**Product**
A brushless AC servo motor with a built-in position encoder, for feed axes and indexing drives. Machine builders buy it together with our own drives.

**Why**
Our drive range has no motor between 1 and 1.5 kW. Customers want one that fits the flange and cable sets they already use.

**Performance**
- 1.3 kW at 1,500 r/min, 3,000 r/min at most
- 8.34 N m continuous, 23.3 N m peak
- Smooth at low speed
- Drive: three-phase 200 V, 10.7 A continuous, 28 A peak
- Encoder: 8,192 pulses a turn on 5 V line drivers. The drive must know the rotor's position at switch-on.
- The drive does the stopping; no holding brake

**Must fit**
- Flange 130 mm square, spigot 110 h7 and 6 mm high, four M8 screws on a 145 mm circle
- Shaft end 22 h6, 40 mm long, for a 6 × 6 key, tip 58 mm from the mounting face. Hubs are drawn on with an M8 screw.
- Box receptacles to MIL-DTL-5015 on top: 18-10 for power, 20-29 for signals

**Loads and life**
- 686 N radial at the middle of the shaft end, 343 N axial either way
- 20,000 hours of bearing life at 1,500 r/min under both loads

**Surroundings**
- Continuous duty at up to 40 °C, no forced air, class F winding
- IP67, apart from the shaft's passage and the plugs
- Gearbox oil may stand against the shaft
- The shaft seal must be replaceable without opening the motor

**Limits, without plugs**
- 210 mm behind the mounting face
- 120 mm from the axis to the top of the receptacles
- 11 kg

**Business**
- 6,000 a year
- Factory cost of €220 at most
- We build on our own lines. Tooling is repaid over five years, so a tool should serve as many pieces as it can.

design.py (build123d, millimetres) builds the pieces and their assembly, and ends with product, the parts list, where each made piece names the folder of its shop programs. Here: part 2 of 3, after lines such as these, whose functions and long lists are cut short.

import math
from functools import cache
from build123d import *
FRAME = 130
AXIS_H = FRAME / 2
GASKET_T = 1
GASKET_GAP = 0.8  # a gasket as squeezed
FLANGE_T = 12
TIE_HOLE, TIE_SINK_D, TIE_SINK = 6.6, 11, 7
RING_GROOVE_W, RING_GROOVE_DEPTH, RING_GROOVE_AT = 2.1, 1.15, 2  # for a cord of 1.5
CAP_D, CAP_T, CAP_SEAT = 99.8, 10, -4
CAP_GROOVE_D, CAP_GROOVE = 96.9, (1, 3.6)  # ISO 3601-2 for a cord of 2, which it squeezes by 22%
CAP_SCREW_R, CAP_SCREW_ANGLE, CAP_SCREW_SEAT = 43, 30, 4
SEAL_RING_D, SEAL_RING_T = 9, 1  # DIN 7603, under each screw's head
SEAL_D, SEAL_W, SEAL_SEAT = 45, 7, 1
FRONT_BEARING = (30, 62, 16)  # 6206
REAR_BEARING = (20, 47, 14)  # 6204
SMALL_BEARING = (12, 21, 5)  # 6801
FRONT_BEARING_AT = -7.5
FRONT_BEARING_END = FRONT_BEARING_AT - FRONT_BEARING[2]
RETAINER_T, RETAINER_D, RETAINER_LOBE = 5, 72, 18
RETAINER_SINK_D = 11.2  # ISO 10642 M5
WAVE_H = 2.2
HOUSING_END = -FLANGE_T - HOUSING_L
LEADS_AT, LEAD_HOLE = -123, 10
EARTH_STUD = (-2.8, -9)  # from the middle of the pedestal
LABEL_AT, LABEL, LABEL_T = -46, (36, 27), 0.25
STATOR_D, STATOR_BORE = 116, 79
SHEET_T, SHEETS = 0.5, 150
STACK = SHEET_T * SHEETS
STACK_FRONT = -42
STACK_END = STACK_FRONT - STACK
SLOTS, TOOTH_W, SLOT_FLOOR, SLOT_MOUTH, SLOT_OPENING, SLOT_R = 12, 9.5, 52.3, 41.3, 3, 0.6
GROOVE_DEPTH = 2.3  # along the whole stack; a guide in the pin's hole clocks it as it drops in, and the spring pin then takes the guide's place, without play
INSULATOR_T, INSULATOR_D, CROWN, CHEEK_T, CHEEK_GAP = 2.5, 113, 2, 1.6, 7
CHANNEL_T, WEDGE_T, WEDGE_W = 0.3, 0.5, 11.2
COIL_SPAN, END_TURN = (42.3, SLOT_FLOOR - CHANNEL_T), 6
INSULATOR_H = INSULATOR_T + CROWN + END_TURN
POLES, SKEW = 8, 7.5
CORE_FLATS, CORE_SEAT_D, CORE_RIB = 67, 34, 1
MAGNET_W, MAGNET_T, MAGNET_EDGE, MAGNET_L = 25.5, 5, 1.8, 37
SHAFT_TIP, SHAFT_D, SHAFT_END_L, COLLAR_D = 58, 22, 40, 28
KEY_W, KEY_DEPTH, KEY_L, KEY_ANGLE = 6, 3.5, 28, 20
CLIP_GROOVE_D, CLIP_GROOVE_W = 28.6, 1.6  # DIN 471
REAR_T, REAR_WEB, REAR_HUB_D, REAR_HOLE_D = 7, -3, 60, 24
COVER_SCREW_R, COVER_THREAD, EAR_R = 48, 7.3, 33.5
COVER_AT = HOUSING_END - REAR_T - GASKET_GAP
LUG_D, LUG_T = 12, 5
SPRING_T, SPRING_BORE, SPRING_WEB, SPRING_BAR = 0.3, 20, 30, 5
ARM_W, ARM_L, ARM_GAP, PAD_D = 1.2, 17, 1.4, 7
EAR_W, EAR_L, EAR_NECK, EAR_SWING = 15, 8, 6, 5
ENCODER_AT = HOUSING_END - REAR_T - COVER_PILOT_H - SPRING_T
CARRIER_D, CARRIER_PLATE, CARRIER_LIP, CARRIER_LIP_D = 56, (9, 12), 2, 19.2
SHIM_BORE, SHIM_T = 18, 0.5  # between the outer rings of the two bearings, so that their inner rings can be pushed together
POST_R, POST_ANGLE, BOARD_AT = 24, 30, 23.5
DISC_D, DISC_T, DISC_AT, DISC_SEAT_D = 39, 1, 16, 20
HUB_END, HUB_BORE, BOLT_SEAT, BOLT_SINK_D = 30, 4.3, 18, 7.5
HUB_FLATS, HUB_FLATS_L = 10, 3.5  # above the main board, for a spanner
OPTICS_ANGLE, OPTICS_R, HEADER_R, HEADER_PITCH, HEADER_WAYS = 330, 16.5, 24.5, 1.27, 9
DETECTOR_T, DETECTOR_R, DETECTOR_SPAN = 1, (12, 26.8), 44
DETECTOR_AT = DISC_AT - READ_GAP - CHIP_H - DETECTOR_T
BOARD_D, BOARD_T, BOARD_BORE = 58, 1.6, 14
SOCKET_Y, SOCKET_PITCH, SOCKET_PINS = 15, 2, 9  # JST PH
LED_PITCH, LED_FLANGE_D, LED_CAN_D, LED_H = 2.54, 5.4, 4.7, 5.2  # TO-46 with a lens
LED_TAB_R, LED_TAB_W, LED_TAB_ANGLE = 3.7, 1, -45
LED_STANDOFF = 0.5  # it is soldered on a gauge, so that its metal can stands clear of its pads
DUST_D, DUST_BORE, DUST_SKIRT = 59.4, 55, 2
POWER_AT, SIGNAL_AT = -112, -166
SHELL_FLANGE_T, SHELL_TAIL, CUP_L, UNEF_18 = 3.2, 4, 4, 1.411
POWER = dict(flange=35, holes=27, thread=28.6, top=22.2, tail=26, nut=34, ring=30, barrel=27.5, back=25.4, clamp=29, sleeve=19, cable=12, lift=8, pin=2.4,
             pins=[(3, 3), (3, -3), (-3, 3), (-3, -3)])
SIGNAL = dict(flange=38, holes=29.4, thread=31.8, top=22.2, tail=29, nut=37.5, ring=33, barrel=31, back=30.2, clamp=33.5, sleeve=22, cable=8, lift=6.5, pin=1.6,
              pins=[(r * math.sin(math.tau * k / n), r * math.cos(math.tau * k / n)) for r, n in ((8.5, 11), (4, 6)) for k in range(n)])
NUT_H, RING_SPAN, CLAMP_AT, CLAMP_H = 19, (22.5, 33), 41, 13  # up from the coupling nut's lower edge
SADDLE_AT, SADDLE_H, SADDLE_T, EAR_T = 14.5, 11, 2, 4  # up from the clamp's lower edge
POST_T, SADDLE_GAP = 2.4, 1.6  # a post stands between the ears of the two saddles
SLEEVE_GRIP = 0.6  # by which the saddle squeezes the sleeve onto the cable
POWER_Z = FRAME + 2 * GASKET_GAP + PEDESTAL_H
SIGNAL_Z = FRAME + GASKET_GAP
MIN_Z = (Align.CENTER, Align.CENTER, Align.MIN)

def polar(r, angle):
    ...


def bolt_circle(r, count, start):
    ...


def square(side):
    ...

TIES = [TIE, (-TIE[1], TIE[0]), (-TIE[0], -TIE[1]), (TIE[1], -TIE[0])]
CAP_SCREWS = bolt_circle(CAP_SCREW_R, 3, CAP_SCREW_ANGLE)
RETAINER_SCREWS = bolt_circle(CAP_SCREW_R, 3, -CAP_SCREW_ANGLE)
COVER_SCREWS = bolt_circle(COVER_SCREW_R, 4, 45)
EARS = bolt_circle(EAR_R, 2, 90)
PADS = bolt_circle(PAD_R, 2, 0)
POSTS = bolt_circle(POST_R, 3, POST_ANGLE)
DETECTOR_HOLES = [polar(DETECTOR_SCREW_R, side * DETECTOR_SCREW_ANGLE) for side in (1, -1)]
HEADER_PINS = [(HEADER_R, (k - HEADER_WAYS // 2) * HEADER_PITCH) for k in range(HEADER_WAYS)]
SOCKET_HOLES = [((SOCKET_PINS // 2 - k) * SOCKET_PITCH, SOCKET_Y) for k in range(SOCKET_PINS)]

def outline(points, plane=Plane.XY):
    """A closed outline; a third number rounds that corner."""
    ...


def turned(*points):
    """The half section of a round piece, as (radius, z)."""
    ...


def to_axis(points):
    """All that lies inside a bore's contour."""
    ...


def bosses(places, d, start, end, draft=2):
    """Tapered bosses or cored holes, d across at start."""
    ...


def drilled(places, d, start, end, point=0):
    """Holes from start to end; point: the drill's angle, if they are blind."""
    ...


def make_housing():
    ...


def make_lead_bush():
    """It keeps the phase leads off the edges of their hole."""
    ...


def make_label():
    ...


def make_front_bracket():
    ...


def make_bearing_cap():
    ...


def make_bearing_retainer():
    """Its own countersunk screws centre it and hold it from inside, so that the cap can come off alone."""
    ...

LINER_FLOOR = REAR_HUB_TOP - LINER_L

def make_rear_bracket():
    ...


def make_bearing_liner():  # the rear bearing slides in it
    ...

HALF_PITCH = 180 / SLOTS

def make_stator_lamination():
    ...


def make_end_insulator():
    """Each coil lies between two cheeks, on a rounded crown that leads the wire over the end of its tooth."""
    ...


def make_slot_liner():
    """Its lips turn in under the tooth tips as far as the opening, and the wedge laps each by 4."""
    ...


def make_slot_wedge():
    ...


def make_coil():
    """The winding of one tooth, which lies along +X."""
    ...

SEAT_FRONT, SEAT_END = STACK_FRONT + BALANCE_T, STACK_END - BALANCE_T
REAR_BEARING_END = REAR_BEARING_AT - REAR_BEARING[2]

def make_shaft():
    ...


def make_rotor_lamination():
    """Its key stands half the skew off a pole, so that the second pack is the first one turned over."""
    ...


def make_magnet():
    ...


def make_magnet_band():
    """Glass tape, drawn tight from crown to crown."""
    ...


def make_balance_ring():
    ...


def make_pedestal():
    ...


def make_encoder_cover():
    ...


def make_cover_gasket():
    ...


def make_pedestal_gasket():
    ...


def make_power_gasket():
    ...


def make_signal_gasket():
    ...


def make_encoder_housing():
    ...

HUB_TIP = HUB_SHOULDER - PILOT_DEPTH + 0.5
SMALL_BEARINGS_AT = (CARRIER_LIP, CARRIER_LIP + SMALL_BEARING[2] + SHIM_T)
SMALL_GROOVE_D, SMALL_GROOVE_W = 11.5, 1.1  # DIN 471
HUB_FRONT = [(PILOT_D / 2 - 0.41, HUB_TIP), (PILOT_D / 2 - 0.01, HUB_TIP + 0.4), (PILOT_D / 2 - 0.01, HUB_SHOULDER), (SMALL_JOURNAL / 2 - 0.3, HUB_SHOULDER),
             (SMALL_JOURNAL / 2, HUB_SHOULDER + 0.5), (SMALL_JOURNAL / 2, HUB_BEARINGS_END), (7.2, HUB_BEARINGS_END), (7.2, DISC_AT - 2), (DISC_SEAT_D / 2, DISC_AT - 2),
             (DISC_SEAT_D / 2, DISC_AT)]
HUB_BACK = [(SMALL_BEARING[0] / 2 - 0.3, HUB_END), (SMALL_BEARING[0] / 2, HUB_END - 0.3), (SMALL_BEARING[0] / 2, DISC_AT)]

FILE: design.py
def make_encoder_shaft():
    """With the rotor held at a pole, a spanner on its flats turns it to zero and holds it while the centre bolt is tightened."""
    with BuildPart() as hub:
        revolve(turned((HUB_BORE / 2, HUB_TIP), *HUB_FRONT, *HUB_BACK[::-1], (HUB_BORE / 2, HUB_END)), Axis.Z)
        with BuildSketch(Plane.XY.offset(CARRIER_LIP)):
            Circle(DISC_SEAT_D / 2)
            Circle(SMALL_GROOVE_D / 2, mode=Mode.SUBTRACT)
        extrude(amount=-SMALL_GROOVE_W, mode=Mode.SUBTRACT)
        add(drilled([(0, 0)], BOLT_SINK_D, HUB_END, BOLT_SEAT), mode=Mode.SUBTRACT)
        with BuildSketch(Plane.XY.offset(HUB_END)):
            Circle(DISC_SEAT_D / 2)
            Rectangle(2 * DISC_SEAT_D, HUB_FLATS, mode=Mode.SUBTRACT)
        extrude(amount=-HUB_FLATS_L, mode=Mode.SUBTRACT)
    return hub.part


def make_bearing_shim():
    with BuildPart() as shim:
        with BuildSketch():
            Circle(SMALL_BEARING[1] / 2)
            Circle(SHIM_BORE / 2, mode=Mode.SUBTRACT)
        extrude(amount=SHIM_T)
    return shim.part


def make_spring_plate():
    """Four arms along Y carry the encoder's pads, and four along X hang the middle frame on the ears, whose slots trim the zero.
    It follows the shaft sideways with 65 N/mm and lengthwise with less, and holds against turning with 1,800 N m/rad."""
    bar_y, arm_y = PAD_D / 2 + ARM_L, EAR_R - EAR_L / 2 - ARM_GAP - ARM_W / 2
    post_x, post_w, top = EAR_NECK / 2 + ARM_L, 3, arm_y + ARM_W / 2
    with BuildPart() as plate:
        with BuildSketch() as flat:
            RectangleRounded(2 * (post_x + post_w), 2 * top, 2)
            Rectangle(2 * (post_x + post_w), 2 * bar_y, mode=Mode.SUBTRACT)
            Rectangle(SPRING_WEB, 2 * bar_y)
            with Locations(*PADS):
                Rectangle(ARM_W, 2 * bar_y)
                Circle(PAD_D / 2)
            with PolarLocations(0, 2):
                with Locations((0, bar_y + SPRING_BAR)):
                    Rectangle(2 * post_x, top - ARM_W - bar_y - SPRING_BAR, align=(Align.CENTER, Align.MIN), mode=Mode.SUBTRACT)
                with Locations((0, top)):
                    Rectangle(EAR_NECK, EAR_L / 2, align=(Align.CENTER, Align.MIN))
            with Locations(*EARS):
                RectangleRounded(EAR_W, EAR_L, 2)
            fillet([v for v in flat.vertices() if abs(v.Y) > 1 and abs(v.Y) < bar_y + 0.01], 0.6)
            fillet([v for v in flat.vertices() if bar_y + 1 < abs(v.Y) < EAR_R - 3 and min(abs(abs(v.X) - x) for x in (post_x, EAR_NECK / 2)) < 0.01], 0.6)
            Circle(SPRING_BORE / 2, mode=Mode.SUBTRACT)
            with Locations(*PADS):
                Circle(1.6, mode=Mode.SUBTRACT)
            with Locations(*EARS):
                SlotCenterToCenter(EAR_SWING, 3.3, mode=Mode.SUBTRACT)
        extrude(amount=SPRING_T)
    return plate.part


def make_code_disc():
    with BuildPart() as disc:
        with BuildSketch():
            Circle(DISC_D / 2)
            Circle(SMALL_BEARING[0] / 2 + 0.03, mode=Mode.SUBTRACT)
        extrude(amount=DISC_T)
        chamfer(disc.edges().filter_by(GeomType.CIRCLE).group_by(SortBy.RADIUS)[0], 0.3)
    return disc.part


DUST_H = BOARD_AT - CARRIER_PLATE[1] - 0.25  # the main board sits on its posts, clear of the ring
HOLDER_T, HOLDER_L, HOLDER_D = 1.6, 4.5, 8
HOLDER_RECESS = 0.5 + LED_STANDOFF  # for the emitter's flange and its tab
HEADER_L = HEADER_WAYS * HEADER_PITCH
HEADER_SLOT, HEADER_SOCKET_H, HEADER_GRIP = (2.9, HEADER_L + 1), 4.3, 3


def make_dust_ring():
    """It screens the gap between housing and main board, and guides the emitter over the tracks, at +X."""
    r = DUST_BORE / 2
    with BuildPart() as ring:
        revolve(turned((CARRIER_D / 2 + 0.15, -DUST_SKIRT), (DUST_D / 2, -DUST_SKIRT), (DUST_D / 2 - 0.7, DUST_H), (r - 0.2, DUST_H), (r, 0), (CARRIER_D / 2 + 0.1, 0)), Axis.Z)
        with BuildSketch(Plane.XY.offset(DUST_H)):
            with Locations((OPTICS_R - HOLDER_D / 2 - 0.5, 0)):
                RectangleRounded(r, HEADER_L + 4.5, 1.5, align=(Align.MIN, Align.CENTER))
            Circle(r + 0.5, mode=Mode.INTERSECT)
        extrude(amount=-HOLDER_T, taper=1)
        add(bosses([(OPTICS_R, 0)], HOLDER_D, DUST_H - HOLDER_T, DUST_H - HOLDER_L, 1))
        add(bosses([(OPTICS_R, 0)], LED_FLANGE_D + 0.3, DUST_H, DUST_H - HOLDER_RECESS, 1), mode=Mode.SUBTRACT)
        add(bosses([(OPTICS_R, 0)], LED_CAN_D + 0.25, DUST_H - HOLDER_RECESS, DUST_H - HOLDER_L, 1), mode=Mode.SUBTRACT)
        with BuildSketch(Plane.XY.offset(DUST_H)):
            with Locations(Pos(OPTICS_R, 0) * Rot(0, 0, LED_TAB_ANGLE)):
                RectangleRounded(LED_TAB_R + 0.5, LED_TAB_W + 0.6, 0.5, align=(Align.MIN, Align.CENTER))
        extrude(amount=-HOLDER_RECESS, taper=1, mode=Mode.SUBTRACT)
        with BuildSketch(Plane.XY.offset(DUST_H)):
            with Locations((HEADER_R, 0)):
                RectangleRounded(*HEADER_SLOT, 0.5)
        extrude(amount=-HOLDER_T, taper=1, mode=Mode.SUBTRACT)
        with BuildSketch(Plane.XY.offset(DUST_H)):
            with Locations(*[(-r + 1.5, side * 3.9) for side in (1, -1)]):
                Rectangle(3.4, 1.3)  # a fork round one post clocks it
        extrude(amount=-5, taper=1)
    return ring.part


def make_detector_board():
    inner, outer = DETECTOR_R
    with BuildPart() as board:
        with BuildSketch() as flat:
            with BuildLine():
                ThreePointArc(polar(outer, -DETECTOR_SPAN), (outer, 0), polar(outer, DETECTOR_SPAN))
                Polyline(polar(outer, DETECTOR_SPAN), (inner, inner), (inner, -inner), polar(outer, -DETECTOR_SPAN))
            make_face()
            with Locations(*DETECTOR_HOLES):
                Circle(1.1, mode=Mode.SUBTRACT)
            with Locations(*HEADER_PINS):
                Circle(0.325, mode=Mode.SUBTRACT)
        extrude(amount=DETECTOR_T)
    return board.part


def make_encoder_board():
    with BuildPart() as board:
        with BuildSketch():
            Circle(BOARD_D / 2)
            Circle(BOARD_BORE / 2, mode=Mode.SUBTRACT)
            with Locations(*POSTS):
                Circle(1.35, mode=Mode.SUBTRACT)
            with Locations(*SOCKET_HOLES):
                Circle(0.375, mode=Mode.SUBTRACT)
            with Locations(Rot(0, 0, OPTICS_ANGLE)):
                with Locations(*HEADER_PINS):
                    Circle(0.325, mode=Mode.SUBTRACT)
                with Locations((OPTICS_R, LED_PITCH / 2), (OPTICS_R, -LED_PITCH / 2)):
                    Circle(0.35, mode=Mode.SUBTRACT)
        extrude(amount=BOARD_T)
    return board.part


def make_emitter():
    """Its lens makes a parallel beam, 4 across."""
    flange, can = LED_FLANGE_D / 2, LED_CAN_D / 2
    with BuildPart() as led:
        revolve(turned((0, 0), (flange, 0), (flange, 0.3), (can, 0.3), (can, LED_H - 1.5), (can - 0.35, LED_H - 1.5), (can - 0.35, LED_H, 1.4), (0, LED_H)), Axis.Z)
        with Locations(Rot(0, 0, LED_TAB_ANGLE)):
            Box(LED_TAB_R, LED_TAB_W, 0.3, align=(Align.MIN, Align.CENTER, Align.MIN))
        with Locations((LED_PITCH / 2, 0, -3), (-LED_PITCH / 2, 0, -3)):
            Cylinder(0.225, 3, align=MIN_Z)
    return led.part


def make_board_header():
    reach = BOARD_AT - HEADER_SOCKET_H + HEADER_GRIP - DETECTOR_AT - DETECTOR_T
    with BuildPart() as header:
        Box(2.1, HEADER_L, 1, align=MIN_Z)
        with Locations(*[(0, y, -DETECTOR_T - 0.4) for _, y in HEADER_PINS]):
            Box(0.4, 0.4, reach + DETECTOR_T + 0.4, align=MIN_Z)
    return header.part


def make_header_socket():
    """It hangs under the main board, which can so be drawn off the header."""
    with BuildPart() as socket:
        with Locations((0, 0, -HEADER_SOCKET_H)):
            Box(2.1, HEADER_L, HEADER_SOCKET_H, align=MIN_Z)
        with Locations(*[(0, y, -HEADER_SOCKET_H) for _, y in HEADER_PINS]):
            Box(0.36, 0.42, HEADER_GRIP + 1, align=MIN_Z, mode=Mode.SUBTRACT)  # the springs grip each pin
        with Locations(*[(0, y, 0) for _, y in HEADER_PINS]):
            Box(0.25, 0.4, 2.3, align=MIN_Z)
    return socket.part


def make_board_socket():
    """JST S9B-PH-K; its mouth faces +Y."""
    with BuildPart() as socket:
        with Locations((0, 2.45, 0)):
            Box(19.9, 7.6, 4.8, align=MIN_Z)
        with Locations((0, 3.85, 0.6)):
            Box(18.1, 4.8, 3.6, align=MIN_Z, mode=Mode.SUBTRACT)
        with Locations((0, 3.85, 4.2)):
            Box(12.2, 4.8, 0.6, align=MIN_Z, mode=Mode.SUBTRACT)  # key
        with Locations(*[(x, 0, -3.4) for x, _ in SOCKET_HOLES]):
            Box(0.5, 0.5, 3.4, align=MIN_Z)
    return socket.part


def make_board_plug():
    """JST PHR-9."""
    with BuildPart() as plug:
        with Locations((0, 3.85, 0.6)):
            Box(18.16, 4.8, 3.6, align=MIN_Z)
            Box(12, 4.8, 4.2, align=MIN_Z)
        with Locations((0, 7.25, 0.3)):
            Box(19.8, 2, 4.5, align=MIN_Z)
    return plug.part


# ---------------------------------------------------------------- connectors

def knurl(d, pitch=1.2, depth=0.35):
    count = 2 * round(math.pi * d / pitch)
    return outline([polar(d / 2 - depth * (k % 2), 360 * k / count) for k in range(count)])


def receptacle(shell):
    """MS3102A box receptacle; the underside of its flange lies on z = 0."""
    r, face = shell["thread"] / 2, shell["top"] - 14
    with BuildPart() as part:
        with BuildSketch():
            RectangleRounded(shell["flange"], shell["flange"], 4)
            with Locations(*square(shell["holes"])):
                Circle(1.6, mode=Mode.SUBTRACT)
        extrude(amount=SHELL_FLANGE_T)
        revolve(to_axis([(shell["tail"] / 2, -SHELL_TAIL), (shell["tail"] / 2, 1), (r, 1), (r, shell["top"] - 0.7), (r - 0.7, shell["top"])]), Axis.Z)
        add(drilled([(0, 0)], 2 * r - 4.5, shell["top"], face), mode=Mode.SUBTRACT)
        with Locations((r - 2.5, 0, face)):
            Box(1.6, 1.6, 13, align=MIN_Z)  # key
        add(drilled(shell["pins"], shell["pin"], face, face + 9))
        add(drilled(shell["pins"], shell["pin"] + 1, -SHELL_TAIL, -SHELL_TAIL - CUP_L))  # solder cups
    return part.part


def plug(shell):
    """MS3106B straight plug, from the lower edge of its coupling nut, which is drawn as one with it."""
    r, nut, ring, barrel = shell["thread"] / 2, shell["nut"] / 2, shell["ring"] / 2, shell["barrel"] / 2
    top = shell["top"] - shell["lift"]
    with BuildPart() as part:
        revolve(to_axis([(nut - 1, 0), (nut - 0.5, 0.5), (nut - 0.5, 11), (nut, 11.5), (nut, NUT_H - 0.7), (nut - 0.7, NUT_H), (barrel, NUT_H), (barrel, RING_SPAN[0]),
                         (ring - 0.5, RING_SPAN[0]), (ring - 0.5, RING_SPAN[1] + 0.5), (barrel + 0.5, RING_SPAN[1] + 0.5), (barrel + 0.5, RING_SPAN[1] + 2.5), (barrel, RING_SPAN[1] + 3),
                         (barrel, CLAMP_AT), (shell["back"] / 2, CLAMP_AT), (shell["back"] / 2, CLAMP_AT + 9)]), Axis.Z)
        for d, low, high in ((2 * nut, 1, 5.5), (2 * nut, 7, 10.5), (2 * ring, RING_SPAN[1] - 3, RING_SPAN[1])):
            extrude(Pos(0, 0, low) * knurl(d), high - low, dir=(0, 0, 1))
        revolve(turned((0, 0), (r, 0), (r, top), (r - 2.35, top), (r - 2.35, top - 14), (0, top - 14)), Axis.Z, mode=Mode.SUBTRACT)
        with Locations((r - 2.5, 0, 0)):
            Box(1.9, 1.8, top, align=MIN_Z, mode=Mode.SUBTRACT)
        add(drilled(shell["pins"], shell["pin"], 0, top - 4), mode=Mode.SUBTRACT)
        add(drilled([(0, 0)], shell["back"] - 5, CLAMP_AT + 9, RING_SPAN[0]), mode=Mode.SUBTRACT)
    return part.part


def clamp_ear(shell):
    return shell["sleeve"] / 2 + 4


def saddle_half(shell):
    """Half a strap with two ears, on the +Y side of the sleeve."""
    r = shell["sleeve"] / 2
    with BuildPart() as half:
        with BuildSketch(Plane.XZ.offset(-SADDLE_GAP)):
            with Locations((0, SADDLE_H / 2)):
                SlotCenterToCenter(2 * clamp_ear(shell), SADDLE_H - 1)
        extrude(amount=-EAR_T)
        Cylinder(r + SADDLE_T, SADDLE_H, align=MIN_Z)
        split(bisect_by=Plane.XZ.offset(-SADDLE_GAP), keep=Keep.BOTTOM)
        Cylinder(r, SADDLE_H, align=MIN_Z, mode=Mode.SUBTRACT)
    return half.part


def clamp_holes(shell, d, z, start=-20, end=20):
    return [Plane((0, 0, z), x_dir=(1, 0, 0), z_dir=(0, 1, 0)) * hole for hole in drilled(bolt_circle(clamp_ear(shell), 2, 0), d, start, end)]


def cable_clamp(shell):
    """MS3057 clamp body with its two posts; the far saddle is drawn as one with it."""
    r = shell["clamp"] / 2
    with BuildPart() as part:
        revolve(to_axis([(r - 0.5, 0), (r, 0.5), (r, CLAMP_H - 0.7), (r - 0.7, CLAMP_H)]), Axis.Z)
        with BuildSketch():
            with PolarLocations(r - 0.5, 4, 90):
                RectangleRounded(3, 3.5, 0.8)
        extrude(amount=CLAMP_H - 1)
        with BuildSketch(Plane.XY.offset(CLAMP_H)):
            Circle(r - 0.7)
            with Locations((0, SADDLE_GAP)):
                Rectangle(2 * r, r, align=(Align.CENTER, Align.MIN), mode=Mode.INTERSECT)
        extrude(amount=SADDLE_AT - CLAMP_H + 1)
        add(Pos(0, 0, SADDLE_AT) * saddle_half(shell))
        with BuildSketch(Plane.XZ):
            with Locations((0, SADDLE_AT + SADDLE_H / 2)):
                SlotCenterToCenter(2 * clamp_ear(shell), SADDLE_H - 1)
            with Locations((0, CLAMP_H - 2)):
                Rectangle(2 * r + 2, SADDLE_AT - CLAMP_H + 5, align=(Align.CENTER, Align.MIN))
        extrude(amount=POST_T / 2, both=True)
        add(drilled([(0, 0)], shell["sleeve"], 0, SADDLE_AT + SADDLE_H) + drilled([(0, 0)], shell["back"], 0, 10.5), mode=Mode.SUBTRACT)
        add(clamp_holes(shell, 4, SADDLE_AT + SADDLE_H / 2) + clamp_holes(shell, 4.3, SADDLE_AT + SADDLE_H / 2, end=SADDLE_GAP), mode=Mode.SUBTRACT)
    return part.part


def clamp_saddle(shell):
    with BuildPart() as part:
        add(saddle_half(shell))
        add(clamp_holes(shell, 4.3, SADDLE_H / 2) + clamp_holes(shell, 8.6, SADDLE_H / 2, SADDLE_GAP + EAR_T), mode=Mode.SUBTRACT)
    return part.part


def lean(bend):
    """The way that a cable takes where it kinks out of its clamp."""
    return (Vector(0, 0, 1) + Vector(bend).normalized() * 1.5).normalized()


def sleeve(shell, bend, heading):
    """A rubber sleeve, from its collar on the plug's end; it bends with the cable and flares."""
    r, grip = shell["sleeve"] / 2, SADDLE_AT + SADDLE_H - 9
    path = Edge.make_spline([Vector(0, 0, grip), Vector(bend) + Vector(0, 0, grip)], [lean(bend), Vector(heading).normalized() + Vector(bend).normalized()])
    planes = [Plane(path @ t, x_dir=Vector(0, 0, 1).cross(Vector(heading)), z_dir=Vector(0, 0, 1 - t) + Vector(heading).normalized() * t) for t in (0, 0.5, 1)]
    with BuildPart() as part:
        revolve(to_axis([(shell["back"] / 2 - 0.5, 0), (shell["back"] / 2 - 0.5, 1.5), (r, 1.5), (r, grip - SADDLE_H),
                         (r + SLEEVE_GRIP / 2, grip - SADDLE_H + 1), (r + SLEEVE_GRIP / 2, grip - 1), (r, grip)]), Axis.Z)
        add(drilled([(0, 0)], shell["cable"], 0, grip), mode=Mode.SUBTRACT)
        loft([Face(Wire.make_circle(r + flare, plane), [Wire.make_circle(r + flare - 1.6, plane)]) for flare, plane in zip((-0.3, 0.8, 1.5), planes)])
    return part.part


POWER_BEND, POWER_HEADING = (-14, -35, 21), (-0.5, -0.86, 0.1)
SIGNAL_BEND, SIGNAL_HEADING, SIGNAL_EXIT = (4, -12, 31), (-0.1, -0.8, 0.55), (0.2, -0.9, 0.35)


def make_power_receptacle():
    return receptacle(POWER)


def make_signal_receptacle():
    return receptacle(SIGNAL)


def make_power_plug():
    return plug(POWER)


def make_signal_plug():
    return plug(SIGNAL)


def make_power_clamp():
    return cable_clamp(POWER)


def make_signal_clamp():
    return cable_clamp(SIGNAL)


def make_power_saddle():
    return clamp_saddle(POWER)


def make_signal_saddle():
    return clamp_saddle(SIGNAL)


def make_power_sleeve():
    return sleeve(POWER, POWER_BEND, POWER_HEADING)


def make_signal_sleeve():
    return sleeve(SIGNAL, SIGNAL_BEND, SIGNAL_HEADING)


# ---------------------------------------------------------------- standard parts

def socket_screw(d, length):
    """ISO 4762."""
    head, key = {4: (7, 3), 5: (8.5, 4), 6: (10, 5)}[d]
    with BuildPart() as screw:
        revolve(to_axis([(0.4 * d, -length), (d / 2, 0.1 * d - length), (d / 2, 0), (head / 2, 0), (head / 2, 0.9 * d), (head / 2 - 0.1 * d, d)]), Axis.Z)
        with BuildSketch(Plane.XY.offset(d)):
            RegularPolygon(key / 2, 6, major_radius=False)
        extrude(amount=-0.55 * d, mode=Mode.SUBTRACT)
    return screw.part


def pan_screw(d, length):
    """ISO 7045."""
    head, high = {2: (4, 1.6), 2.5: (5, 2.1), 3: (5.6, 2.4), 4: (8, 3.1)}[d]
    with BuildPart() as screw:
        revolve(to_axis([(0.38 * d, -length), (d / 2, 0.12 * d - length), (d / 2, 0), (head / 2, 0), (head / 2, high, 0.55 * high)]), Axis.Z)
        with BuildSketch(Plane.XY.offset(high)):
            Rectangle(0.55 * head, 0.2 * d)
            Rectangle(0.2 * d, 0.55 * head)
        extrude(amount=-0.6 * high, mode=Mode.SUBTRACT)
    return screw.part


def countersunk_screw(length):
    """ISO 10642 M5."""
    head = RETAINER_SINK_D / 2
    with BuildPart() as screw:
        revolve(to_axis([(2, -length), (2.5, 0.5 - length), (2.5, 2.5 - head), (head, 0)]), Axis.Z)
        with BuildSketch():
            RegularPolygon(1.5, 6, major_radius=False)
        extrude(amount=-2.2, mode=Mode.SUBTRACT)
    return screw.part


def bearing_ring(size, inner):
    """The inner ring, or the outer ring with the balls and shields."""
    bore, outside, width = size
    split_r, edge = bore / 2 + 0.16 * (outside - bore), 0.3
    with BuildPart() as ring:
        if inner:
            revolve(turned((bore / 2, 0, edge), (split_r, 0), (split_r, width), (bore / 2, width, edge)), Axis.Z)
        else:
            shield = outside / 2 - 0.14 * (outside - bore)
            revolve(turned((split_r + 0.1, 0.3), (shield, 0.3), (shield, 0), (outside / 2, 0, edge), (outside / 2, width, edge), (shield, width), (shield, width - 0.3),
                           (split_r + 0.1, width - 0.3)), Axis.Z)
    return ring.part


def inner_ring(size):
    """Of a rotor bearing, with its raceway."""
    bore, outside, width = size
    land, ball = bore / 2 + 0.16 * (outside - bore), 0.3 * (outside - bore)
    with BuildPart() as ring:
        revolve(turned((bore / 2, 0, 1), (land, 0), (land, width), (bore / 2, width, 1)), Axis.Z)
        with Locations((0, 0, width / 2)):
            Torus((bore + outside) / 4, ball / 2 + 0.03, mode=Mode.SUBTRACT)
    return ring.part


def outer_ring(size):
    """Of a rotor bearing, with both shields; its row of balls is drawn as a ring."""
    bore, outside, width = size
    gap, land, ball = bore / 2 + 0.16 * (outside - bore) + 0.2, outside / 2 - 0.15 * (outside - bore), 0.3 * (outside - bore)
    with BuildPart() as ring:
        revolve(turned((gap, 0.4), (land, 0.4), (land, 0), (outside / 2, 0, 1), (outside / 2, width, 1), (land, width), (land, width - 0.4), (gap, width - 0.4), (gap, width - 1),
                       (land, width - 1), (land, 1), (gap, 1)), Axis.Z)
        with Locations((0, 0, width / 2)):
            Torus((bore + outside) / 4, ball / 2)
    return ring.part


def circlip(groove, thick, lug, back, hole, wide, gap):
    """DIN 471."""
    inner, across = groove / 2, gap / 2 + wide / 2
    down = math.sqrt((inner + lug - hole) ** 2 - across ** 2)
    with BuildPart() as ring:
        with BuildSketch():
            with Locations((0, 0.2 * back)):
                Circle(inner + 0.8 * back)
            with Locations((-across, -0.6 * inner), (across, -0.6 * inner)):
                Rectangle(wide, inner + lug, align=(Align.CENTER, Align.MAX))
            Circle(inner + lug, mode=Mode.INTERSECT)
            Circle(inner, mode=Mode.SUBTRACT)
            Rectangle(gap, inner + 2 * lug, align=(Align.CENTER, Align.MAX), mode=Mode.SUBTRACT)
            with Locations((-across, -down), (across, -down)):
                Circle(hole / 2, mode=Mode.SUBTRACT)
        extrude(amount=thick)
    return ring.part


def o_ring(bore, cord):
    with BuildPart() as ring:
        Torus((bore + cord) / 2, cord / 2)
    return ring.part


def make_wave_washer():
    thick = 0.6
    wave = (WAVE_H - thick) / 2
    edges = [Edge.make_spline([(*polar(r, a), wave + wave * math.cos(math.radians(3 * a))) for a in range(0, 360, 10)], periodic=True) for r in (19.6, 23.3)]
    with BuildPart() as washer:
        extrude(Face.make_surface_from_curves(*edges), amount=thick, dir=(0, 0, 1))
    return washer.part


def make_shaft_seal():
    """Its air side lies on z = 0; the lip and its spring face outward, to keep the driven machine's oil out."""
    r, room, w = COLLAR_D / 2, (SEAL_D - COLLAR_D) / 2, SEAL_W
    case = [(0.93, 0), (1, 0.1), (1, 0.9), (0.93, 1), (0.76, 1), (0.72, 0.95), (0.72, 0.28)]
    lip = [(0.3, 0.28), (0.25, 0.42), (0.3, 0.56), (0.3, 0.76), (0.36, 0.8), (0.36, 0.88), (0.3, 0.95), (0.23, 0.95), (0, 0.72), (0.205, 0.28), (0.22, 0)]
    with BuildPart() as seal:
        revolve(turned(*[(r + a * room, b * w) for a, b in case], *[(r + a * w, b * w) for a, b in lip]), Axis.Z)
        with Locations((0, 0, 0.66 * w)):
            Torus(r + 0.34 * w, 0.07 * w)
    return seal.part


def make_sealing_ring():
    with BuildPart() as ring:
        revolve(turned((2.6, 0), (SEAL_RING_D / 2, 0), (SEAL_RING_D / 2, SEAL_RING_T), (2.6, SEAL_RING_T)), Axis.Z)
    return ring.part


SPRING_PIN_D = 3  # nominal diameter: that of the drilled hole
SPRING_PIN_L = 10  # length
SPRING_PIN_WALL = 0.6  # wall thickness
SPRING_PIN_CHAMFER = 0.6  # length of the tapered ends
SPRING_PIN_SLOT = 0.36  # slot width, fitted


def make_spring_pin_pin():
    with BuildPart() as pin:
        with Locations((0, 0, -SPRING_PIN_L / 2)):
            Cylinder(SPRING_PIN_D / 2, SPRING_PIN_L)
            chamfer(pin.edges().filter_by(GeomType.CIRCLE), SPRING_PIN_CHAMFER, 0.5 * SPRING_PIN_WALL)
            Cylinder(SPRING_PIN_D / 2 - SPRING_PIN_WALL, SPRING_PIN_L, mode=Mode.SUBTRACT)
        with Locations((0, -SPRING_PIN_D / 2, -SPRING_PIN_L / 2)):
            Box(SPRING_PIN_SLOT, SPRING_PIN_D, SPRING_PIN_L, mode=Mode.SUBTRACT)
    return pin.part


SPRING_WASHER_OD = 7.6  # outer diameter, greatest
SPRING_WASHER_S = 0.9  # thickness, pressed flat
SPRING_WASHER_B = 1.5  # width of the section


def make_spring_washer_washer():
    with BuildPart() as washer:
        Cylinder(SPRING_WASHER_OD / 2, SPRING_WASHER_S, align=(Align.CENTER, Align.CENTER, Align.MIN))
        Cylinder(SPRING_WASHER_OD / 2 - SPRING_WASHER_B, 3 * SPRING_WASHER_S, mode=Mode.SUBTRACT)
        with Locations(Location((SPRING_WASHER_OD / 2, 0, SPRING_WASHER_S / 2), (30, 0, 0))):  # the slanting split
            Box(SPRING_WASHER_OD / 2, 0.12 * SPRING_WASHER_B + 0.1, 4 * SPRING_WASHER_S, mode=Mode.SUBTRACT)
    return washer.part


LUG_PALM, LUG_REACH, LUG_BARREL = 0.7, 11.8, (3.4, 4.8)


def make_earth_terminal():
    """JIS C 2805 R1.25-4; its barrel points to +X."""
    d, long = LUG_BARREL
    with BuildPart() as lug:
        with BuildSketch():
            Circle(4)
            Rectangle(LUG_REACH - long + 1, d - 0.4, align=(Align.MIN, Align.CENTER))
            Circle(2.15, mode=Mode.SUBTRACT)
        extrude(amount=LUG_PALM)
        with BuildSketch(Plane.YZ.offset(LUG_REACH)):
            with Locations((0, d / 2 + 0.05)):
                Circle(d / 2)
                Circle(0.85, mode=Mode.SUBTRACT)
        extrude(amount=-long)
    return lug.part


# ---------------------------------------------------------------- cables and their tape

COIL_LEAN, COIL_TURN = 22, 33
COIL = Plane((-157, -110, 135), x_dir=(*polar(1, COIL_TURN), 0), z_dir=(*polar(math.cos(math.radians(COIL_LEAN)), COIL_TURN - 90), math.sin(math.radians(COIL_LEAN))))
TAPE_T = 0.4
LEAD_WRAP = ((37, 117), 190, 22, [(-5, 9, 12), (7, 3, 8)])
UPPER_WRAP = ((31, 96), 145, 14, [(7, -6, 12), (-3, -13, 12), (0, 2, 8), (-6, -3, 8), (7, -16, 8)])
LOWER_WRAP = ((61, -31), 67, 30, [(7, -1, 12), (-5, -8, 12), (0, 7, 8), (-9, 5, 8), (-3, 1, 8)])


def wrap_plane(wrap):
    """Z along the cables, X outward."""
    return Plane(COIL.from_local_coords(wrap[0]), x_dir=COIL.from_local_coords(polar(1, wrap[1] - 90)) - COIL.origin, z_dir=COIL.from_local_coords(polar(1, wrap[1])) - COIL.origin)


def tape(wrap):
    around = [Vector(out, -toward) + Vector(*polar(d / 2 + 0.1, a)) for out, toward, d in wrap[3] for a in range(0, 360, 10)]
    corners = [max(around, key=lambda p: p.dot(Vector(*polar(1, a)))) for a in range(0, 360, 30)]
    with BuildPart() as band:
        with BuildSketch() as bundle:
            with BuildLine():
                Spline(*corners, periodic=True)
            make_face()
        with BuildSketch(mode=Mode.PRIVATE) as skin:
            with BuildLine():
                Spline(*[p + Vector(*polar(TAPE_T, 30 * k)) for k, p in enumerate(corners)], periodic=True)
            make_face()
            add(bundle.sketch, mode=Mode.SUBTRACT)
        extrude(skin.sketch, wrap[2] / 2, both=True)
    return band.part


def make_lead_tape():
    return tape(LEAD_WRAP)


def make_upper_tape():
    return tape(UPPER_WRAP)


def make_lower_tape():
    return tape(LOWER_WRAP)


def through(wrap, strand):
    out, toward, _ = wrap[3][strand]
    plane = wrap_plane(wrap)
    return [(plane.from_local_coords((out, -toward, 0)), plane.z_dir)]


def coiled(*points):
    return [COIL.from_local_coords(p) for p in points]


def far_side(size, lift):
    """The half of a turn that lies away from the motor."""
    return coiled(*[(x * size, y * size, lift) for x, y in ((-25, 92), (-65, 42), (-82, -25), (-76, -90), (-50, -130))])


def cable(d, finish, points):
    """A cable through points; each may come with its direction."""
    at = [Vector(p[0] if isinstance(p, tuple) and len(p) == 2 else p) for p in points]
    ways = [Vector(p[1]) if isinstance(p, tuple) and len(p) == 2 else (at[k] - at[max(k - 1, 0)] + Vector(0, 0, 1e-9)).normalized() * (k > 0)
            + (at[min(k + 1, len(at) - 1)] - at[k] + Vector(0, 0, 1e-9)).normalized() * (k < len(at) - 1) for k, p in enumerate(points)]
    return {"d": d, "finish": finish, "through": [["frame", [round(v, 2) for v in a], [round(v, 3) for v in way.normalized()]] for a, way in zip(at, ways)]}


def inside(x, r, angle):
    y, z = polar(r, angle)
    return Vector(x, y, AXIS_H + z)


def out_of_plug(shell, x, z, bend, heading):
    """From the plug's contacts up through its clamp and sleeve."""
    top = Vector(x, 0, z + shell["lift"] + CLAMP_AT + SADDLE_AT + SADDLE_H)
    return [(Vector(x, 0, z + shell["lift"] + RING_SPAN[0]), UP), (top - Vector(0, 0, SADDLE_H), UP), (top + Vector(bend) * 0.5 + Vector(0, 0, 2), bend),
            (top + Vector(bend) - Vector(0, 0, 2.5), heading)]


UP = (0, 0, 1)
COIL_END = STACK_END - INSULATOR_H
LEAD_D, LEAD_BEND, LEAD_LANE_R, LEAD_PITCH = 1.8, 6, 55.2, 2.2  # 1.25 mm2 in ETFE, for 600 V and 150 C
CUPS_Z = POWER_Z - SHELL_TAIL - CUP_L
# A lead: the tooth that it feeds, its lane in the bush, its cup, its service loop and its colour
PHASE_LEADS = [(150, 1, POWER["pins"][0], [(207, 9.3, 7.9), (252, 11.6, 9.0), (304, 14.7, 5.8), (347, 10.2, 3.7)], "red plastic"),
               (180, 0, POWER["pins"][2], [(196, 9.9, 9.1), (245, 8.0, 10.6), (302, 11.6, 6.7), (356, 14.3, 5.5), (58, 8.0, 2.8)], "white plastic"),
               (210, -1, POWER["pins"][3], [(201, 11.9, 9.6), (241, 11.5, 11.2), (297, 12.1, 8.9), (351, 12.0, 7.5), (45, 11.9, 10.1), (96, 12.8, 6.5), (146, 7.6, 4.4)], "blue plastic")]
EARTH_LEAD = (POWER["pins"][1], [(350, 16.3, 4.2), (40, 11.3, 14.9), (106, 13.3, 14.9), (163, 9.8, 6.6), (237, 3.5, 5.2)])


def jumper(start, end, r, lift):
    """The winding wire, in a glass sleeve, from one coil's rear end to the next."""
    steps = round(abs(end - start) / 15)
    return cable(1.4, "copper", [inside(COIL_END - lift * (0 < k < steps), r, start + (end - start) * k / steps) for k in range(steps + 1)])


def service_loop(rows, pin):
    """A lead's turn round the inside of the pedestal, through (angle, radius, height) and up to its cup.
    Paid out, it lets the receptacle be soldered 25 above the pedestal; the receptacle is turned as it goes down, and coils it in."""
    return [*[Vector(POWER_AT, 0, FRAME + high) + Vector(*polar(r, angle)) for angle, r, high in rows], (Vector(POWER_AT + pin[0], pin[1], CUPS_Z), UP)]

def phase_lead(tooth, lane, pin, rows, finish):
    """From its coil between two cheeks, round the back of the end turns, and up through the bush."""
    x, knee = LEADS_AT + lane * LEAD_PITCH, 90 + math.degrees(LEAD_BEND / LEAD_LANE_R)
    turns = [tooth - 21, *range(tooth - 30, 100, -10), knee]
    return cable(LEAD_D, finish, [(inside(x, COIL_SPAN[1], tooth - 14), (0, *polar(1, tooth - 55))), *[(inside(x, LEAD_LANE_R, a), (0, *polar(1, a - 90))) for a in turns],
                                  (Vector(x, 0, AXIS_H + LEAD_LANE_R + LEAD_BEND), UP), (Vector(x, 0, FRAME + 1), UP), *service_loop(rows, pin)])


def earth_lead(pin, rows):
    barrel = Vector(POWER_AT + EARTH_STUD[0] + LUG_REACH, EARTH_STUD[1], FRAME + LUG_BARREL[0] / 2)
    return cable(LEAD_D, "green plastic", [(barrel, (1, 0, 0)), *service_loop(rows, pin)])


def signal_lead(hole, pin, finish):
    """Its loop in the tower lets the cover come off before the plug is pulled."""
    x, y, z = ENCODER_AT - BOARD_AT - BOARD_T - 2.4, -hole[0], AXIS_H + SOCKET_Y + 8.25
    return cable(1.2, finish, [(Vector(x, y, z), UP), (Vector(SIGNAL_AT - 2, y, z + 14), (1, 0, 0)), (Vector(SIGNAL_AT + 13, y, z + 20), UP),
                               (Vector(SIGNAL_AT + pin[0], pin[1], SIGNAL_Z - SHELL_TAIL - CUP_L), UP)])


def tapped(d, pitch, start, end, male=False):
    return {"male": male, "d": d, "pitch": pitch, "from": list(start), "to": list(end)}


if __name__ == "__main__":
    MOTOR = Plane((0, 0, AXIS_H), x_dir=(0, 1, 0), z_dir=(1, 0, 0)).location
    OVER = Rot(0, 180, 0)

    def at(z, turn=0.0):
        return MOTOR * Pos(0, 0, z) * Rot(0, 0, turn)

    def rotor(z, turn=0.0):
        return at(z, turn - KEY_ANGLE)

    ENCODER, COVER = at(ENCODER_AT) * OVER, at(COVER_AT) * OVER
    OPTICS = ENCODER * Rot(0, 0, OPTICS_ANGLE)
    POWER_SEAT, SIGNAL_SEAT = Pos(POWER_AT, 0, POWER_Z), Pos(SIGNAL_AT, 0, SIGNAL_Z)
    POWER_CLAMP, SIGNAL_CLAMP = POWER_SEAT * Pos(0, 0, POWER["lift"] + CLAMP_AT), SIGNAL_SEAT * Pos(0, 0, SIGNAL["lift"] + CLAMP_AT)
    SQUEEZE = (GASKET_T - GASKET_GAP) / 2
    TEETH = [360 * k / SLOTS for k in range(SLOTS)]
    ROWS = [(STACK_END + (STACK - MAGNET_L) / 2 + side * STACK / 4, side * SKEW / 2) for side in (1, -1)]
    STUD = Pos(POWER_AT + EARTH_STUD[0], EARTH_STUD[1], FRAME)
    ON_CLAMP = Pos(0, -SADDLE_GAP - EAR_T, SADDLE_AT + SADDLE_H / 2) * Rot(90, 0, 0)

    stator_sheet, rotor_sheet, insulator, liner, wedge, coil = (make_stator_lamination(), make_rotor_lamination(), make_end_insulator(), make_slot_liner(), make_slot_wedge(),
                                                                make_coil())
    magnet, band, balance_ring, sealing_ring = make_magnet(), make_magnet_band(), make_balance_ring(), make_sealing_ring()
    small_inner, small_outer = bearing_ring(SMALL_BEARING, True), bearing_ring(SMALL_BEARING, False)
    tie_bolt, cap_screw, retainer_screw, cover_screw = socket_screw(6, 20), socket_screw(5, 16), countersunk_screw(16), socket_screw(4, 12)
    long_screw, shell_screw, plate_screw, board_screw, detector_screw, clamp_screw = (pan_screw(3, 30), pan_screw(3, 8), pan_screw(3, 6), pan_screw(2.5, 8), pan_screw(2, 5),
                                                                                      pan_screw(4, 16))

    assembly = Compound(children=[
        at(-FLANGE_T) * make_housing(),  # Housing-1
        Pos(LABEL_AT, 0, FRAME) * make_label(),  # Label-1
        at(0) * make_front_bracket(),  # Front bracket-1
        at(-FLANGE_T - RING_GROOVE_AT - RING_GROOVE_W / 2) * o_ring(111.5, 1.5),  # Front O-ring-1
        *[at(-TIE_SINK) * Pos(*p) * tie_bolt for p in TIES],  # Tie bolt
        *[at(HOUSING_END - REAR_T) * Pos(*p) * OVER * tie_bolt for p in TIES],  # Tie bolt
        at(CAP_SEAT) * make_bearing_cap(),  # Bearing cap-1
        at(CAP_SEAT + sum(CAP_GROOVE) / 2) * o_ring(96, 2),  # Cap O-ring-1
        at(CAP_SEAT + SEAL_SEAT) * make_shaft_seal(),  # Shaft seal-1
        *[at(CAP_SEAT + CAP_SCREW_SEAT) * Pos(*p) * sealing_ring for p in CAP_SCREWS],  # Sealing ring
        *[at(CAP_SEAT + CAP_SCREW_SEAT + SEAL_RING_T) * Pos(*p) * cap_screw for p in CAP_SCREWS],  # Cap screw
        at(FRONT_BEARING_END - RETAINER_T) * make_bearing_retainer(),  # Bearing retainer-1
        *[at(FRONT_BEARING_END - RETAINER_T) * Pos(*p) * OVER * retainer_screw for p in RETAINER_SCREWS],  # Retainer screw
        at(FRONT_BEARING_END) * outer_ring(FRONT_BEARING),  # Front bearing outer-1
        at(FRONT_BEARING_END) * inner_ring(FRONT_BEARING),  # Front bearing inner-1
        at(REAR_BEARING_END) * outer_ring(REAR_BEARING),  # Rear bearing outer-1
        at(REAR_BEARING_END) * inner_ring(REAR_BEARING),  # Rear bearing inner-1
        at(REAR_BEARING_END - WAVE_H) * make_wave_washer(),  # Wave washer-1
        at(HOUSING_END + LINER_FLOOR) * make_bearing_liner(),  # Bearing liner-1
        at(HOUSING_END) * make_rear_bracket(),  # Rear bracket-1
        at(HOUSING_END + RING_GROOVE_AT + RING_GROOVE_W / 2) * o_ring(113.5, 1.5),  # Rear O-ring-1
        *[at(STACK_FRONT - (k + 1) * SHEET_T) * stator_sheet for k in range(SHEETS)],  # Stator lamination
        Pos(POWER_AT, 0, AXIS_H + STATOR_D / 2 - GROOVE_DEPTH + SPRING_PIN_L) * Rot(0, 0, 90) * make_spring_pin_pin(),  # Stator pin-1
        at(STACK_FRONT) * insulator,  # End insulator-1
        at(STACK_END) * OVER * insulator,  # End insulator-2
        *[at(STACK_END - INSULATOR_T, a + HALF_PITCH) * liner for a in TEETH],  # Slot liner
        *[at(STACK_END + STACK / 2, a + HALF_PITCH) * Plane((SLOT_MOUTH + CHANNEL_T, 0, 0), x_dir=(0, 0, 1), z_dir=(1, 0, 0)).location * wedge for a in TEETH],  # Slot wedge
        *[at(STACK_END + STACK / 2, a) * coil for a in TEETH],  # Coil
        rotor(0) * make_shaft(),  # Shaft-1
        rotor(FRONT_BEARING_AT) * circlip(CLIP_GROOVE_D, 1.5, 5, 3.5, 2, 4, 4.2),  # Shaft circlip-1
        *[rotor(z) * balance_ring for z in (STACK_FRONT, SEAT_END)],  # Balance ring
        *[rotor(STACK_FRONT - (k + 1) * SHEET_T) * rotor_sheet for k in range(SHEETS // 2)],  # Rotor lamination
        *[rotor(STACK_FRONT - k * SHEET_T) * OVER * rotor_sheet for k in range(SHEETS // 2, SHEETS)],  # Rotor lamination
        *[rotor(z, skew + 360 * k / POLES) * Pos(CORE_FLATS / 2, 0, 0) * magnet for z, skew in ROWS for k in range(POLES)],  # Magnet
        *[rotor(z, skew) * band for z, skew in ROWS],  # Magnet band
        ENCODER * make_encoder_housing(),  # Encoder housing-1
        *[ENCODER * Pos(0, 0, z) * small_outer for z in SMALL_BEARINGS_AT],  # Encoder bearing outer
        *[ENCODER * Pos(0, 0, z) * small_inner for z in SMALL_BEARINGS_AT],  # Encoder bearing inner
        ENCODER * Pos(0, 0, SMALL_BEARINGS_AT[1] - SHIM_T) * make_bearing_shim(),  # Bearing shim-1
        ENCODER * make_encoder_shaft(),  # Encoder shaft-1
        ENCODER * Pos(0, 0, CARRIER_LIP - 1) * circlip(SMALL_GROOVE_D, 1, 3.3, 1.8, 1.7, 3.4, 3.3),  # Encoder circlip-1
        ENCODER * Pos(0, 0, DISC_AT) * make_code_disc(),  # Code disc-1
        ENCODER * Pos(0, 0, BOLT_SEAT) * socket_screw(4, 35),  # Centre bolt-1
        ENCODER * Pos(0, 0, -SPRING_T) * make_spring_plate(),  # Spring plate-1
        *[ENCODER * Pos(*p, -SPRING_T) * OVER * plate_screw for p in PADS],  # Plate screw
        *[ENCODER * Pos(*p) * plate_screw for p in EARS],  # Plate screw
        OPTICS * Pos(0, 0, DETECTOR_AT) * make_detector_board(),  # Detector board-1
        *[OPTICS * Pos(*p, DETECTOR_AT + DETECTOR_T) * detector_screw for p in DETECTOR_HOLES],  # Detector screw
        OPTICS * Pos(HEADER_R, 0, DETECTOR_AT + DETECTOR_T) * make_board_header(),  # Board header-1
        OPTICS * Pos(0, 0, CARRIER_PLATE[1]) * make_dust_ring(),  # Dust ring-1
        OPTICS * Pos(OPTICS_R, 0, BOARD_AT - LED_STANDOFF) * Rot(0, 0, 90) * OVER * make_emitter(),  # Emitter-1
        OPTICS * Pos(HEADER_R, 0, BOARD_AT) * make_header_socket(),  # Header socket-1
        ENCODER * Pos(0, 0, BOARD_AT) * make_encoder_board(),  # Encoder board-1
        *[ENCODER * Pos(*p, BOARD_AT + BOARD_T) * board_screw for p in POSTS],  # Board screw
        ENCODER * Pos(0, SOCKET_Y, BOARD_AT + BOARD_T) * make_board_socket(),  # Board socket-1
        ENCODER * Pos(0, SOCKET_Y, BOARD_AT + BOARD_T) * make_board_plug(),  # Board plug-1
        COVER * Pos(0, 0, SQUEEZE - GASKET_T) * make_cover_gasket(),  # Cover gasket-1
        COVER * make_encoder_cover(),  # Encoder cover-1
        *[COVER * Pos(*p, LUG_T) * cover_screw for p in COVER_SCREWS],  # Cover screw
        Pos(LEADS_AT, 0, FRAME) * make_lead_bush(),  # Lead bush-1
        STUD * make_earth_terminal(),  # Earth terminal-1
        STUD * Pos(0, 0, LUG_PALM) * make_spring_washer_washer(),  # Earth washer-1
        STUD * Pos(0, 0, LUG_PALM + SPRING_WASHER_S) * pan_screw(4, 8),  # Earth screw-1
        Pos(POWER_AT, 0, FRAME - SQUEEZE) * make_pedestal_gasket(),  # Pedestal gasket-1
        Pos(POWER_AT, 0, FRAME + GASKET_GAP) * make_pedestal(),  # Pedestal-1
        POWER_SEAT * Pos(0, 0, SQUEEZE - GASKET_T) * make_power_gasket(),  # Power gasket-1
        POWER_SEAT * make_power_receptacle(),  # Power receptacle-1
        *[POWER_SEAT * Pos(*p, SHELL_FLANGE_T) * long_screw for p in square(POWER["holes"])],  # Pedestal screw
        POWER_SEAT * Pos(0, 0, POWER["lift"]) * make_power_plug(),  # Power plug-1
        POWER_CLAMP * make_power_clamp(),  # Power clamp-1
        POWER_CLAMP * Pos(0, 0, SADDLE_AT) * Rot(0, 0, 180) * make_power_saddle(),  # Power saddle-1
        POWER_CLAMP * Pos(0, 0, 9) * make_power_sleeve(),  # Power sleeve-1
        *[POWER_CLAMP * Pos(side * clamp_ear(POWER), 0, 0) * ON_CLAMP * clamp_screw for side in (1, -1)],  # Clamp screw
        SIGNAL_SEAT * Pos(0, 0, SQUEEZE - GASKET_T) * make_signal_gasket(),  # Signal gasket-1
        SIGNAL_SEAT * make_signal_receptacle(),  # Signal receptacle-1
        *[SIGNAL_SEAT * Pos(*p, SHELL_FLANGE_T) * shell_screw for p in square(SIGNAL["holes"])],  # Receptacle screw
        SIGNAL_SEAT * Pos(0, 0, SIGNAL["lift"]) * make_signal_plug(),  # Signal plug-1
        SIGNAL_CLAMP * make_signal_clamp(),  # Signal clamp-1
        SIGNAL_CLAMP * Pos(0, 0, SADDLE_AT) * Rot(0, 0, 180) * make_signal_saddle(),  # Signal saddle-1
        SIGNAL_CLAMP * Pos(0, 0, 9) * make_signal_sleeve(),  # Signal sleeve-1
        *[SIGNAL_CLAMP * Pos(side * clamp_ear(SIGNAL), 0, 0) * ON_CLAMP * clamp_screw for side in (1, -1)],  # Clamp screw
        wrap_plane(LEAD_WRAP).location * make_lead_tape(),  # Lead tape-1
        wrap_plane(UPPER_WRAP).location * make_upper_tape(),  # Upper tape-1
        wrap_plane(LOWER_WRAP).location * make_lower_tape(),  # Lower tape-1
    ])

    FRONT, REAR, ABOVE = [1, 0, 0], [-1, 0, 0], [0, 0, 1]
    OLIVE, BLACK = "#45473a paint", "black paint"

    def copies(name, last, first=1):
        return [f"{name}-{k}" for k in range(first, last + 1)]

    def put(names, way, travel):
        return {"put": [names] if isinstance(names, str) else names, "from": way, "travel": travel}

    def made(name, material, finish, **more):
        return {name: {"folder": name.lower().replace(" ", "_"), "material": material, "finish": finish, **more}}

    def bought(what, material, finish, grams, **more):
        return {"bought": what, "material": material, "finish": finish, "grams": grams, **more}

    def fit(d, z, size):
        """The tolerance of a diameter on the piece's axis."""
        return {"at": [0, 0, z], "d": d, "size": size}

    def limits(deviations, drawn):
        """A standard's deviations, counted from a size that is drawn so far over the nominal one."""
        return [round(deviation - drawn, 3) for deviation in deviations]

    def connector(name, shell, size, clamp, grams):
        """Threads to MIL-DTL-5015: 18 to the inch."""
        top, ear, screw_z = shell["top"] - shell["lift"], clamp_ear(shell), SADDLE_AT + SADDLE_H / 2
        return {
            f"{name} receptacle": bought(f"circular receptacle MS3102A{size}P", "aluminium", OLIVE, grams, threads=[tapped(shell["thread"], UNEF_18, (0, 0, shell["lift"] - 2), (0, 0, shell["top"]), True)]),
            f"{name} plug": bought(f"circular straight plug MS3106B{size}S", "aluminium", OLIVE, 2 * grams,
                                   threads=[tapped(shell["thread"], UNEF_18, (0, 0, 0), (0, 0, top)), tapped(shell["back"], UNEF_18, (0, 0, CLAMP_AT), (0, 0, CLAMP_AT + 9), True)]),
            f"{name} clamp": bought(f"cable clamp MS3057-{clamp}A", "aluminium", OLIVE, 14, threads=[tapped(shell["back"], UNEF_18, (0, 0, 0), (0, 0, 10.5)),
                                    *[tapped(4, 0.7, (side * ear, SADDLE_GAP, screw_z), (side * ear, SADDLE_GAP + EAR_T, screw_z)) for side in (1, -1)]]),
            f"{name} saddle": bought(f"saddle of cable clamp MS3057-{clamp}A", "aluminium", OLIVE, 3),
            f"{name} sleeve": bought(f"rubber cable sleeve for clamp MS3057-{clamp}A", "rubber CR", "#232323 rubber", 11),
        }

    def plug_on(name, screws):
        """The sleeve is pushed through its clamp while straight, and bends with the cable afterwards."""
        return [{"group": name, "steps": [{"put": [f"{name} clamp-1"]}, {"put": [f"{name} sleeve-1"], "in_place": "threaded"}, put(f"{name} saddle-1", [0, -1, 0], 20),
                                          put(screws, [0, -1, 0], 20)]}, put(f"{name} plug-1", ABOVE, 25), put(f"@{name}", ABOVE, 15)]

    def pack(name, sheets):
        """Sheets with bonding varnish are stacked on pins or a keyed mandrel as they leave the die, and baked into one pack."""
        return {"group": name, "steps": [{"put": sheets[:1]}, *[put(sheet, REAR, 2) for sheet in sheets[1:]]]}

    def locked(screws, into):
        """Medium thread locker."""
        return [[screw, into, "glue"] for screw in screws]

    stator_sheets, rotor_sheets = copies("Stator lamination", SHEETS), copies("Rotor lamination", SHEETS)
    rotor_packs = {"front pack": rotor_sheets[:SHEETS // 2], "rear pack": rotor_sheets[SHEETS // 2:]}
    magnets, coils, liners, wedges = copies("Magnet", 2 * POLES), copies("Coil", SLOTS), copies("Slot liner", SLOTS), copies("Slot wedge", SLOTS)
    signal_pins = sorted(SIGNAL["pins"][:SOCKET_PINS], key=lambda p: p[1])

    product = {
        "name": "AC servo motor, 130 frame, 1.3 kW",
        "yearly": 6000,
        "pieces": {
            **made("Housing", "aluminium 6063-T6", BLACK),
            **made("Label", "PET", "#3a3a38 plastic"),
            **made("Front bracket", "aluminium A380", "aluminium"),  # painted black, with its face and spigot turned bare
            **made("Bearing cap", "aluminium A380", "aluminium"),
            **made("Bearing retainer", "structural steel S355", "zinc steel"),
            **made("Bearing liner", "free-cutting steel 11SMnPb30", "steel"),
            **made("Rear bracket", "aluminium A380", BLACK),
            **made("Stator lamination", "electrical steel M400-50A", "grey steel"),
            **made("Lead bush", "silicone", "#b5482a rubber"),
            **made("End insulator", "PBT-GF30 V0", "black plastic"),
            **made("Slot liner", "PET", "white plastic"),  # liner and wedge are aramid-faced polyester film (NMN), class F
            **made("Slot wedge", "PET", "white plastic"),
            **made("Shaft", "steel C45", "steel"),
            **made("Balance ring", "brass C360", "brass"),
            **made("Rotor lamination", "electrical steel M400-50A", "grey steel"),
            **made("Encoder housing", "aluminium A380", "aluminium"),
            **made("Encoder shaft", "stainless steel 303", "stainless steel"),
            **made("Spring plate", "stainless spring steel 301", "stainless steel"),
            **made("Detector board", "FR4", "green"),
            **made("Dust ring", "PC", "black plastic"),
            **made("Encoder board", "FR4", "green"),
            **made("Cover gasket", "rubber NBR", "black rubber"),
            **made("Encoder cover", "aluminium A380", BLACK),
            **made("Pedestal gasket", "rubber NBR", "black rubber"),
            **made("Pedestal", "aluminium A380", BLACK),
            **made("Power gasket", "rubber NBR", "black rubber"),
            **made("Signal gasket", "rubber NBR", "black rubber"),
            "Coil": bought("enamelled copper wire 0.9 mm, class F, 46 turns", "copper", "copper", 54),  # its turns are drawn as one solid
            "Magnet": bought("neodymium motor magnet N35SH, 37 x 25.5 x 5", "neodymium", "nickel", 28),  # magnetised on the banded rotor
            "Magnet band": bought("resin glass banding tape 0.3 mm", "glass fibre", "#c8b46a plastic", 5),
            "Front bearing outer": bought("ball bearing 6206-2Z/C3, 30 x 62 x 16", "bearing steel", "steel", 140),
            "Front bearing inner": bought("ball bearing 6206-2Z/C3, 30 x 62 x 16", "bearing steel", "steel", 60),
            "Rear bearing outer": bought("ball bearing 6204-2Z, 20 x 47 x 14", "bearing steel", "steel", 77),
            "Rear bearing inner": bought("ball bearing 6204-2Z, 20 x 47 x 14", "bearing steel", "steel", 30),
            "Encoder bearing outer": {"bought": "BEARING 6801"},
            "Encoder bearing inner": {"bought": "BEARING 6801"},
            "Bearing shim": bought("shim ring 18 x 21 x 0.5, for a bearing's outer ring", "steel", "bright steel", 0.36),
            "Shaft circlip": bought("shaft circlip DIN 471 30 x 1.5", "spring steel", "blackened steel", 3.3, flexible=True),
            "Encoder circlip": bought("shaft circlip DIN 471 12 x 1", "spring steel", "blackened steel", 0.5, flexible=True),
            "Wave washer": bought("wave spring washer for bearing 6204, 46.6 x 39.2 x 0.6, 90 N", "spring steel", "bright steel", 2.3, flexible=True),
            "Stator pin": bought("slotted spring pin ISO 8752 3 x 10, heavy duty, 6.32 kN", "spring steel", "oiled spring steel", 0.326, flexible=True),
            "Sealing ring": bought("flat sealing ring DIN 7603 5 x 9 x 1, copper, for M5", "copper", "copper", 0.4),
            "Shaft seal": bought("rotary shaft seal 28 x 45 x 7, type A, nbr", "rubber", "black rubber", 13),
            "Front O-ring": {"bought": "ORING 111.5x1.5"},
            "Rear O-ring": {"bought": "ORING 113.5x1.5"},
            "Cap O-ring": {"bought": "ORING 96x2"},
            "Code disc": bought("chrome-on-glass code disc 39 x 12 x 1, 2048 lines with index and U, V, W tracks for 8 poles", "glass", "chrome", 2.7),
            "Emitter": bought("infrared LED iC-TL85, 850 nm, in a TO-46 can with collimating lens, to 125 C", "steel", "nickel", 0.3),
            "Board header": bought("pin header 1 x 9, pitch 1.27, long pins", "brass", "gold", 0.3),  # one solid with its plastic strip
            "Header socket": bought("pin header, female 1x9, 1.27 mm pitch, 4.3 mm high", "phosphor bronze", "black plastic", 0.13),  # one solid with its plastic strip
            "Board socket": bought("board socket JST S9B-PH-K, 9 pins, keyed, to 105 C", "PA66", "#e8e2d0 plastic", 0.6),
            "Board plug": bought("wire plug JST PHR-9, 9 pins, keyed", "PA66", "white plastic", 0.5),
            "Earth terminal": bought("crimp ring lug JIS R1.25-4, for 1.25 mm2 wire and an M4 screw", "copper, tinned", "tin", 0.6),
            "Earth washer": bought("spring lock washer M4, DIN 127 B, 4.1 x 7.6 x 0.9", "zinc steel", "zinc steel", 0.186),
            **connector("Power", POWER, "18-10", 10, 30),
            **connector("Signal", SIGNAL, "20-29", 12, 35),
            **{f"{name} tape": bought("cloth adhesive tape, wound round the cables", "fabric", "#9a9fa8 plastic", 2) for name in ("Lead", "Upper", "Lower")},
            "Tie bolt": {"bought": "ISO4762 M6x20", "finish": "blackened steel"},
            "Cap screw": {"bought": "ISO4762 M5x16", "finish": "blackened steel"},
            "Retainer screw": {"bought": "ISO10642 M5x16"},
            "Cover screw": {"bought": "ISO4762 M4x12", "finish": "blackened steel"},
            "Centre bolt": {"bought": "ISO4762 M4x35"},
            "Plate screw": {"bought": "ISO7045 M3x6"},
            "Detector screw": {"bought": "ISO7045 M2x5"},
            "Board screw": {"bought": "ISO7045 M2.5x8"},
            "Earth screw": {"bought": "ISO7045 M4x8"},
            "Pedestal screw": {"bought": "ISO7045 M3x30", "finish": "brass"},  # steel with yellow zinc, as is the next
            "Receptacle screw": {"bought": "ISO7045 M3x8", "finish": "brass"},
            "Clamp screw": {"bought": "ISO7045 M4x16", "finish": "blackened steel"},
        },
        "bodies": {
            "frame": ["Housing-1"],
            "rotor": ["Shaft-1", "Shaft circlip-1", *copies("Balance ring", 2), *rotor_sheets, *magnets, *copies("Magnet band", 2), "Front bearing inner-1", "Rear bearing inner-1",
                      "Encoder shaft-1", "Encoder circlip-1", "Code disc-1", "Centre bolt-1", *copies("Encoder bearing inner", 2)],
        },
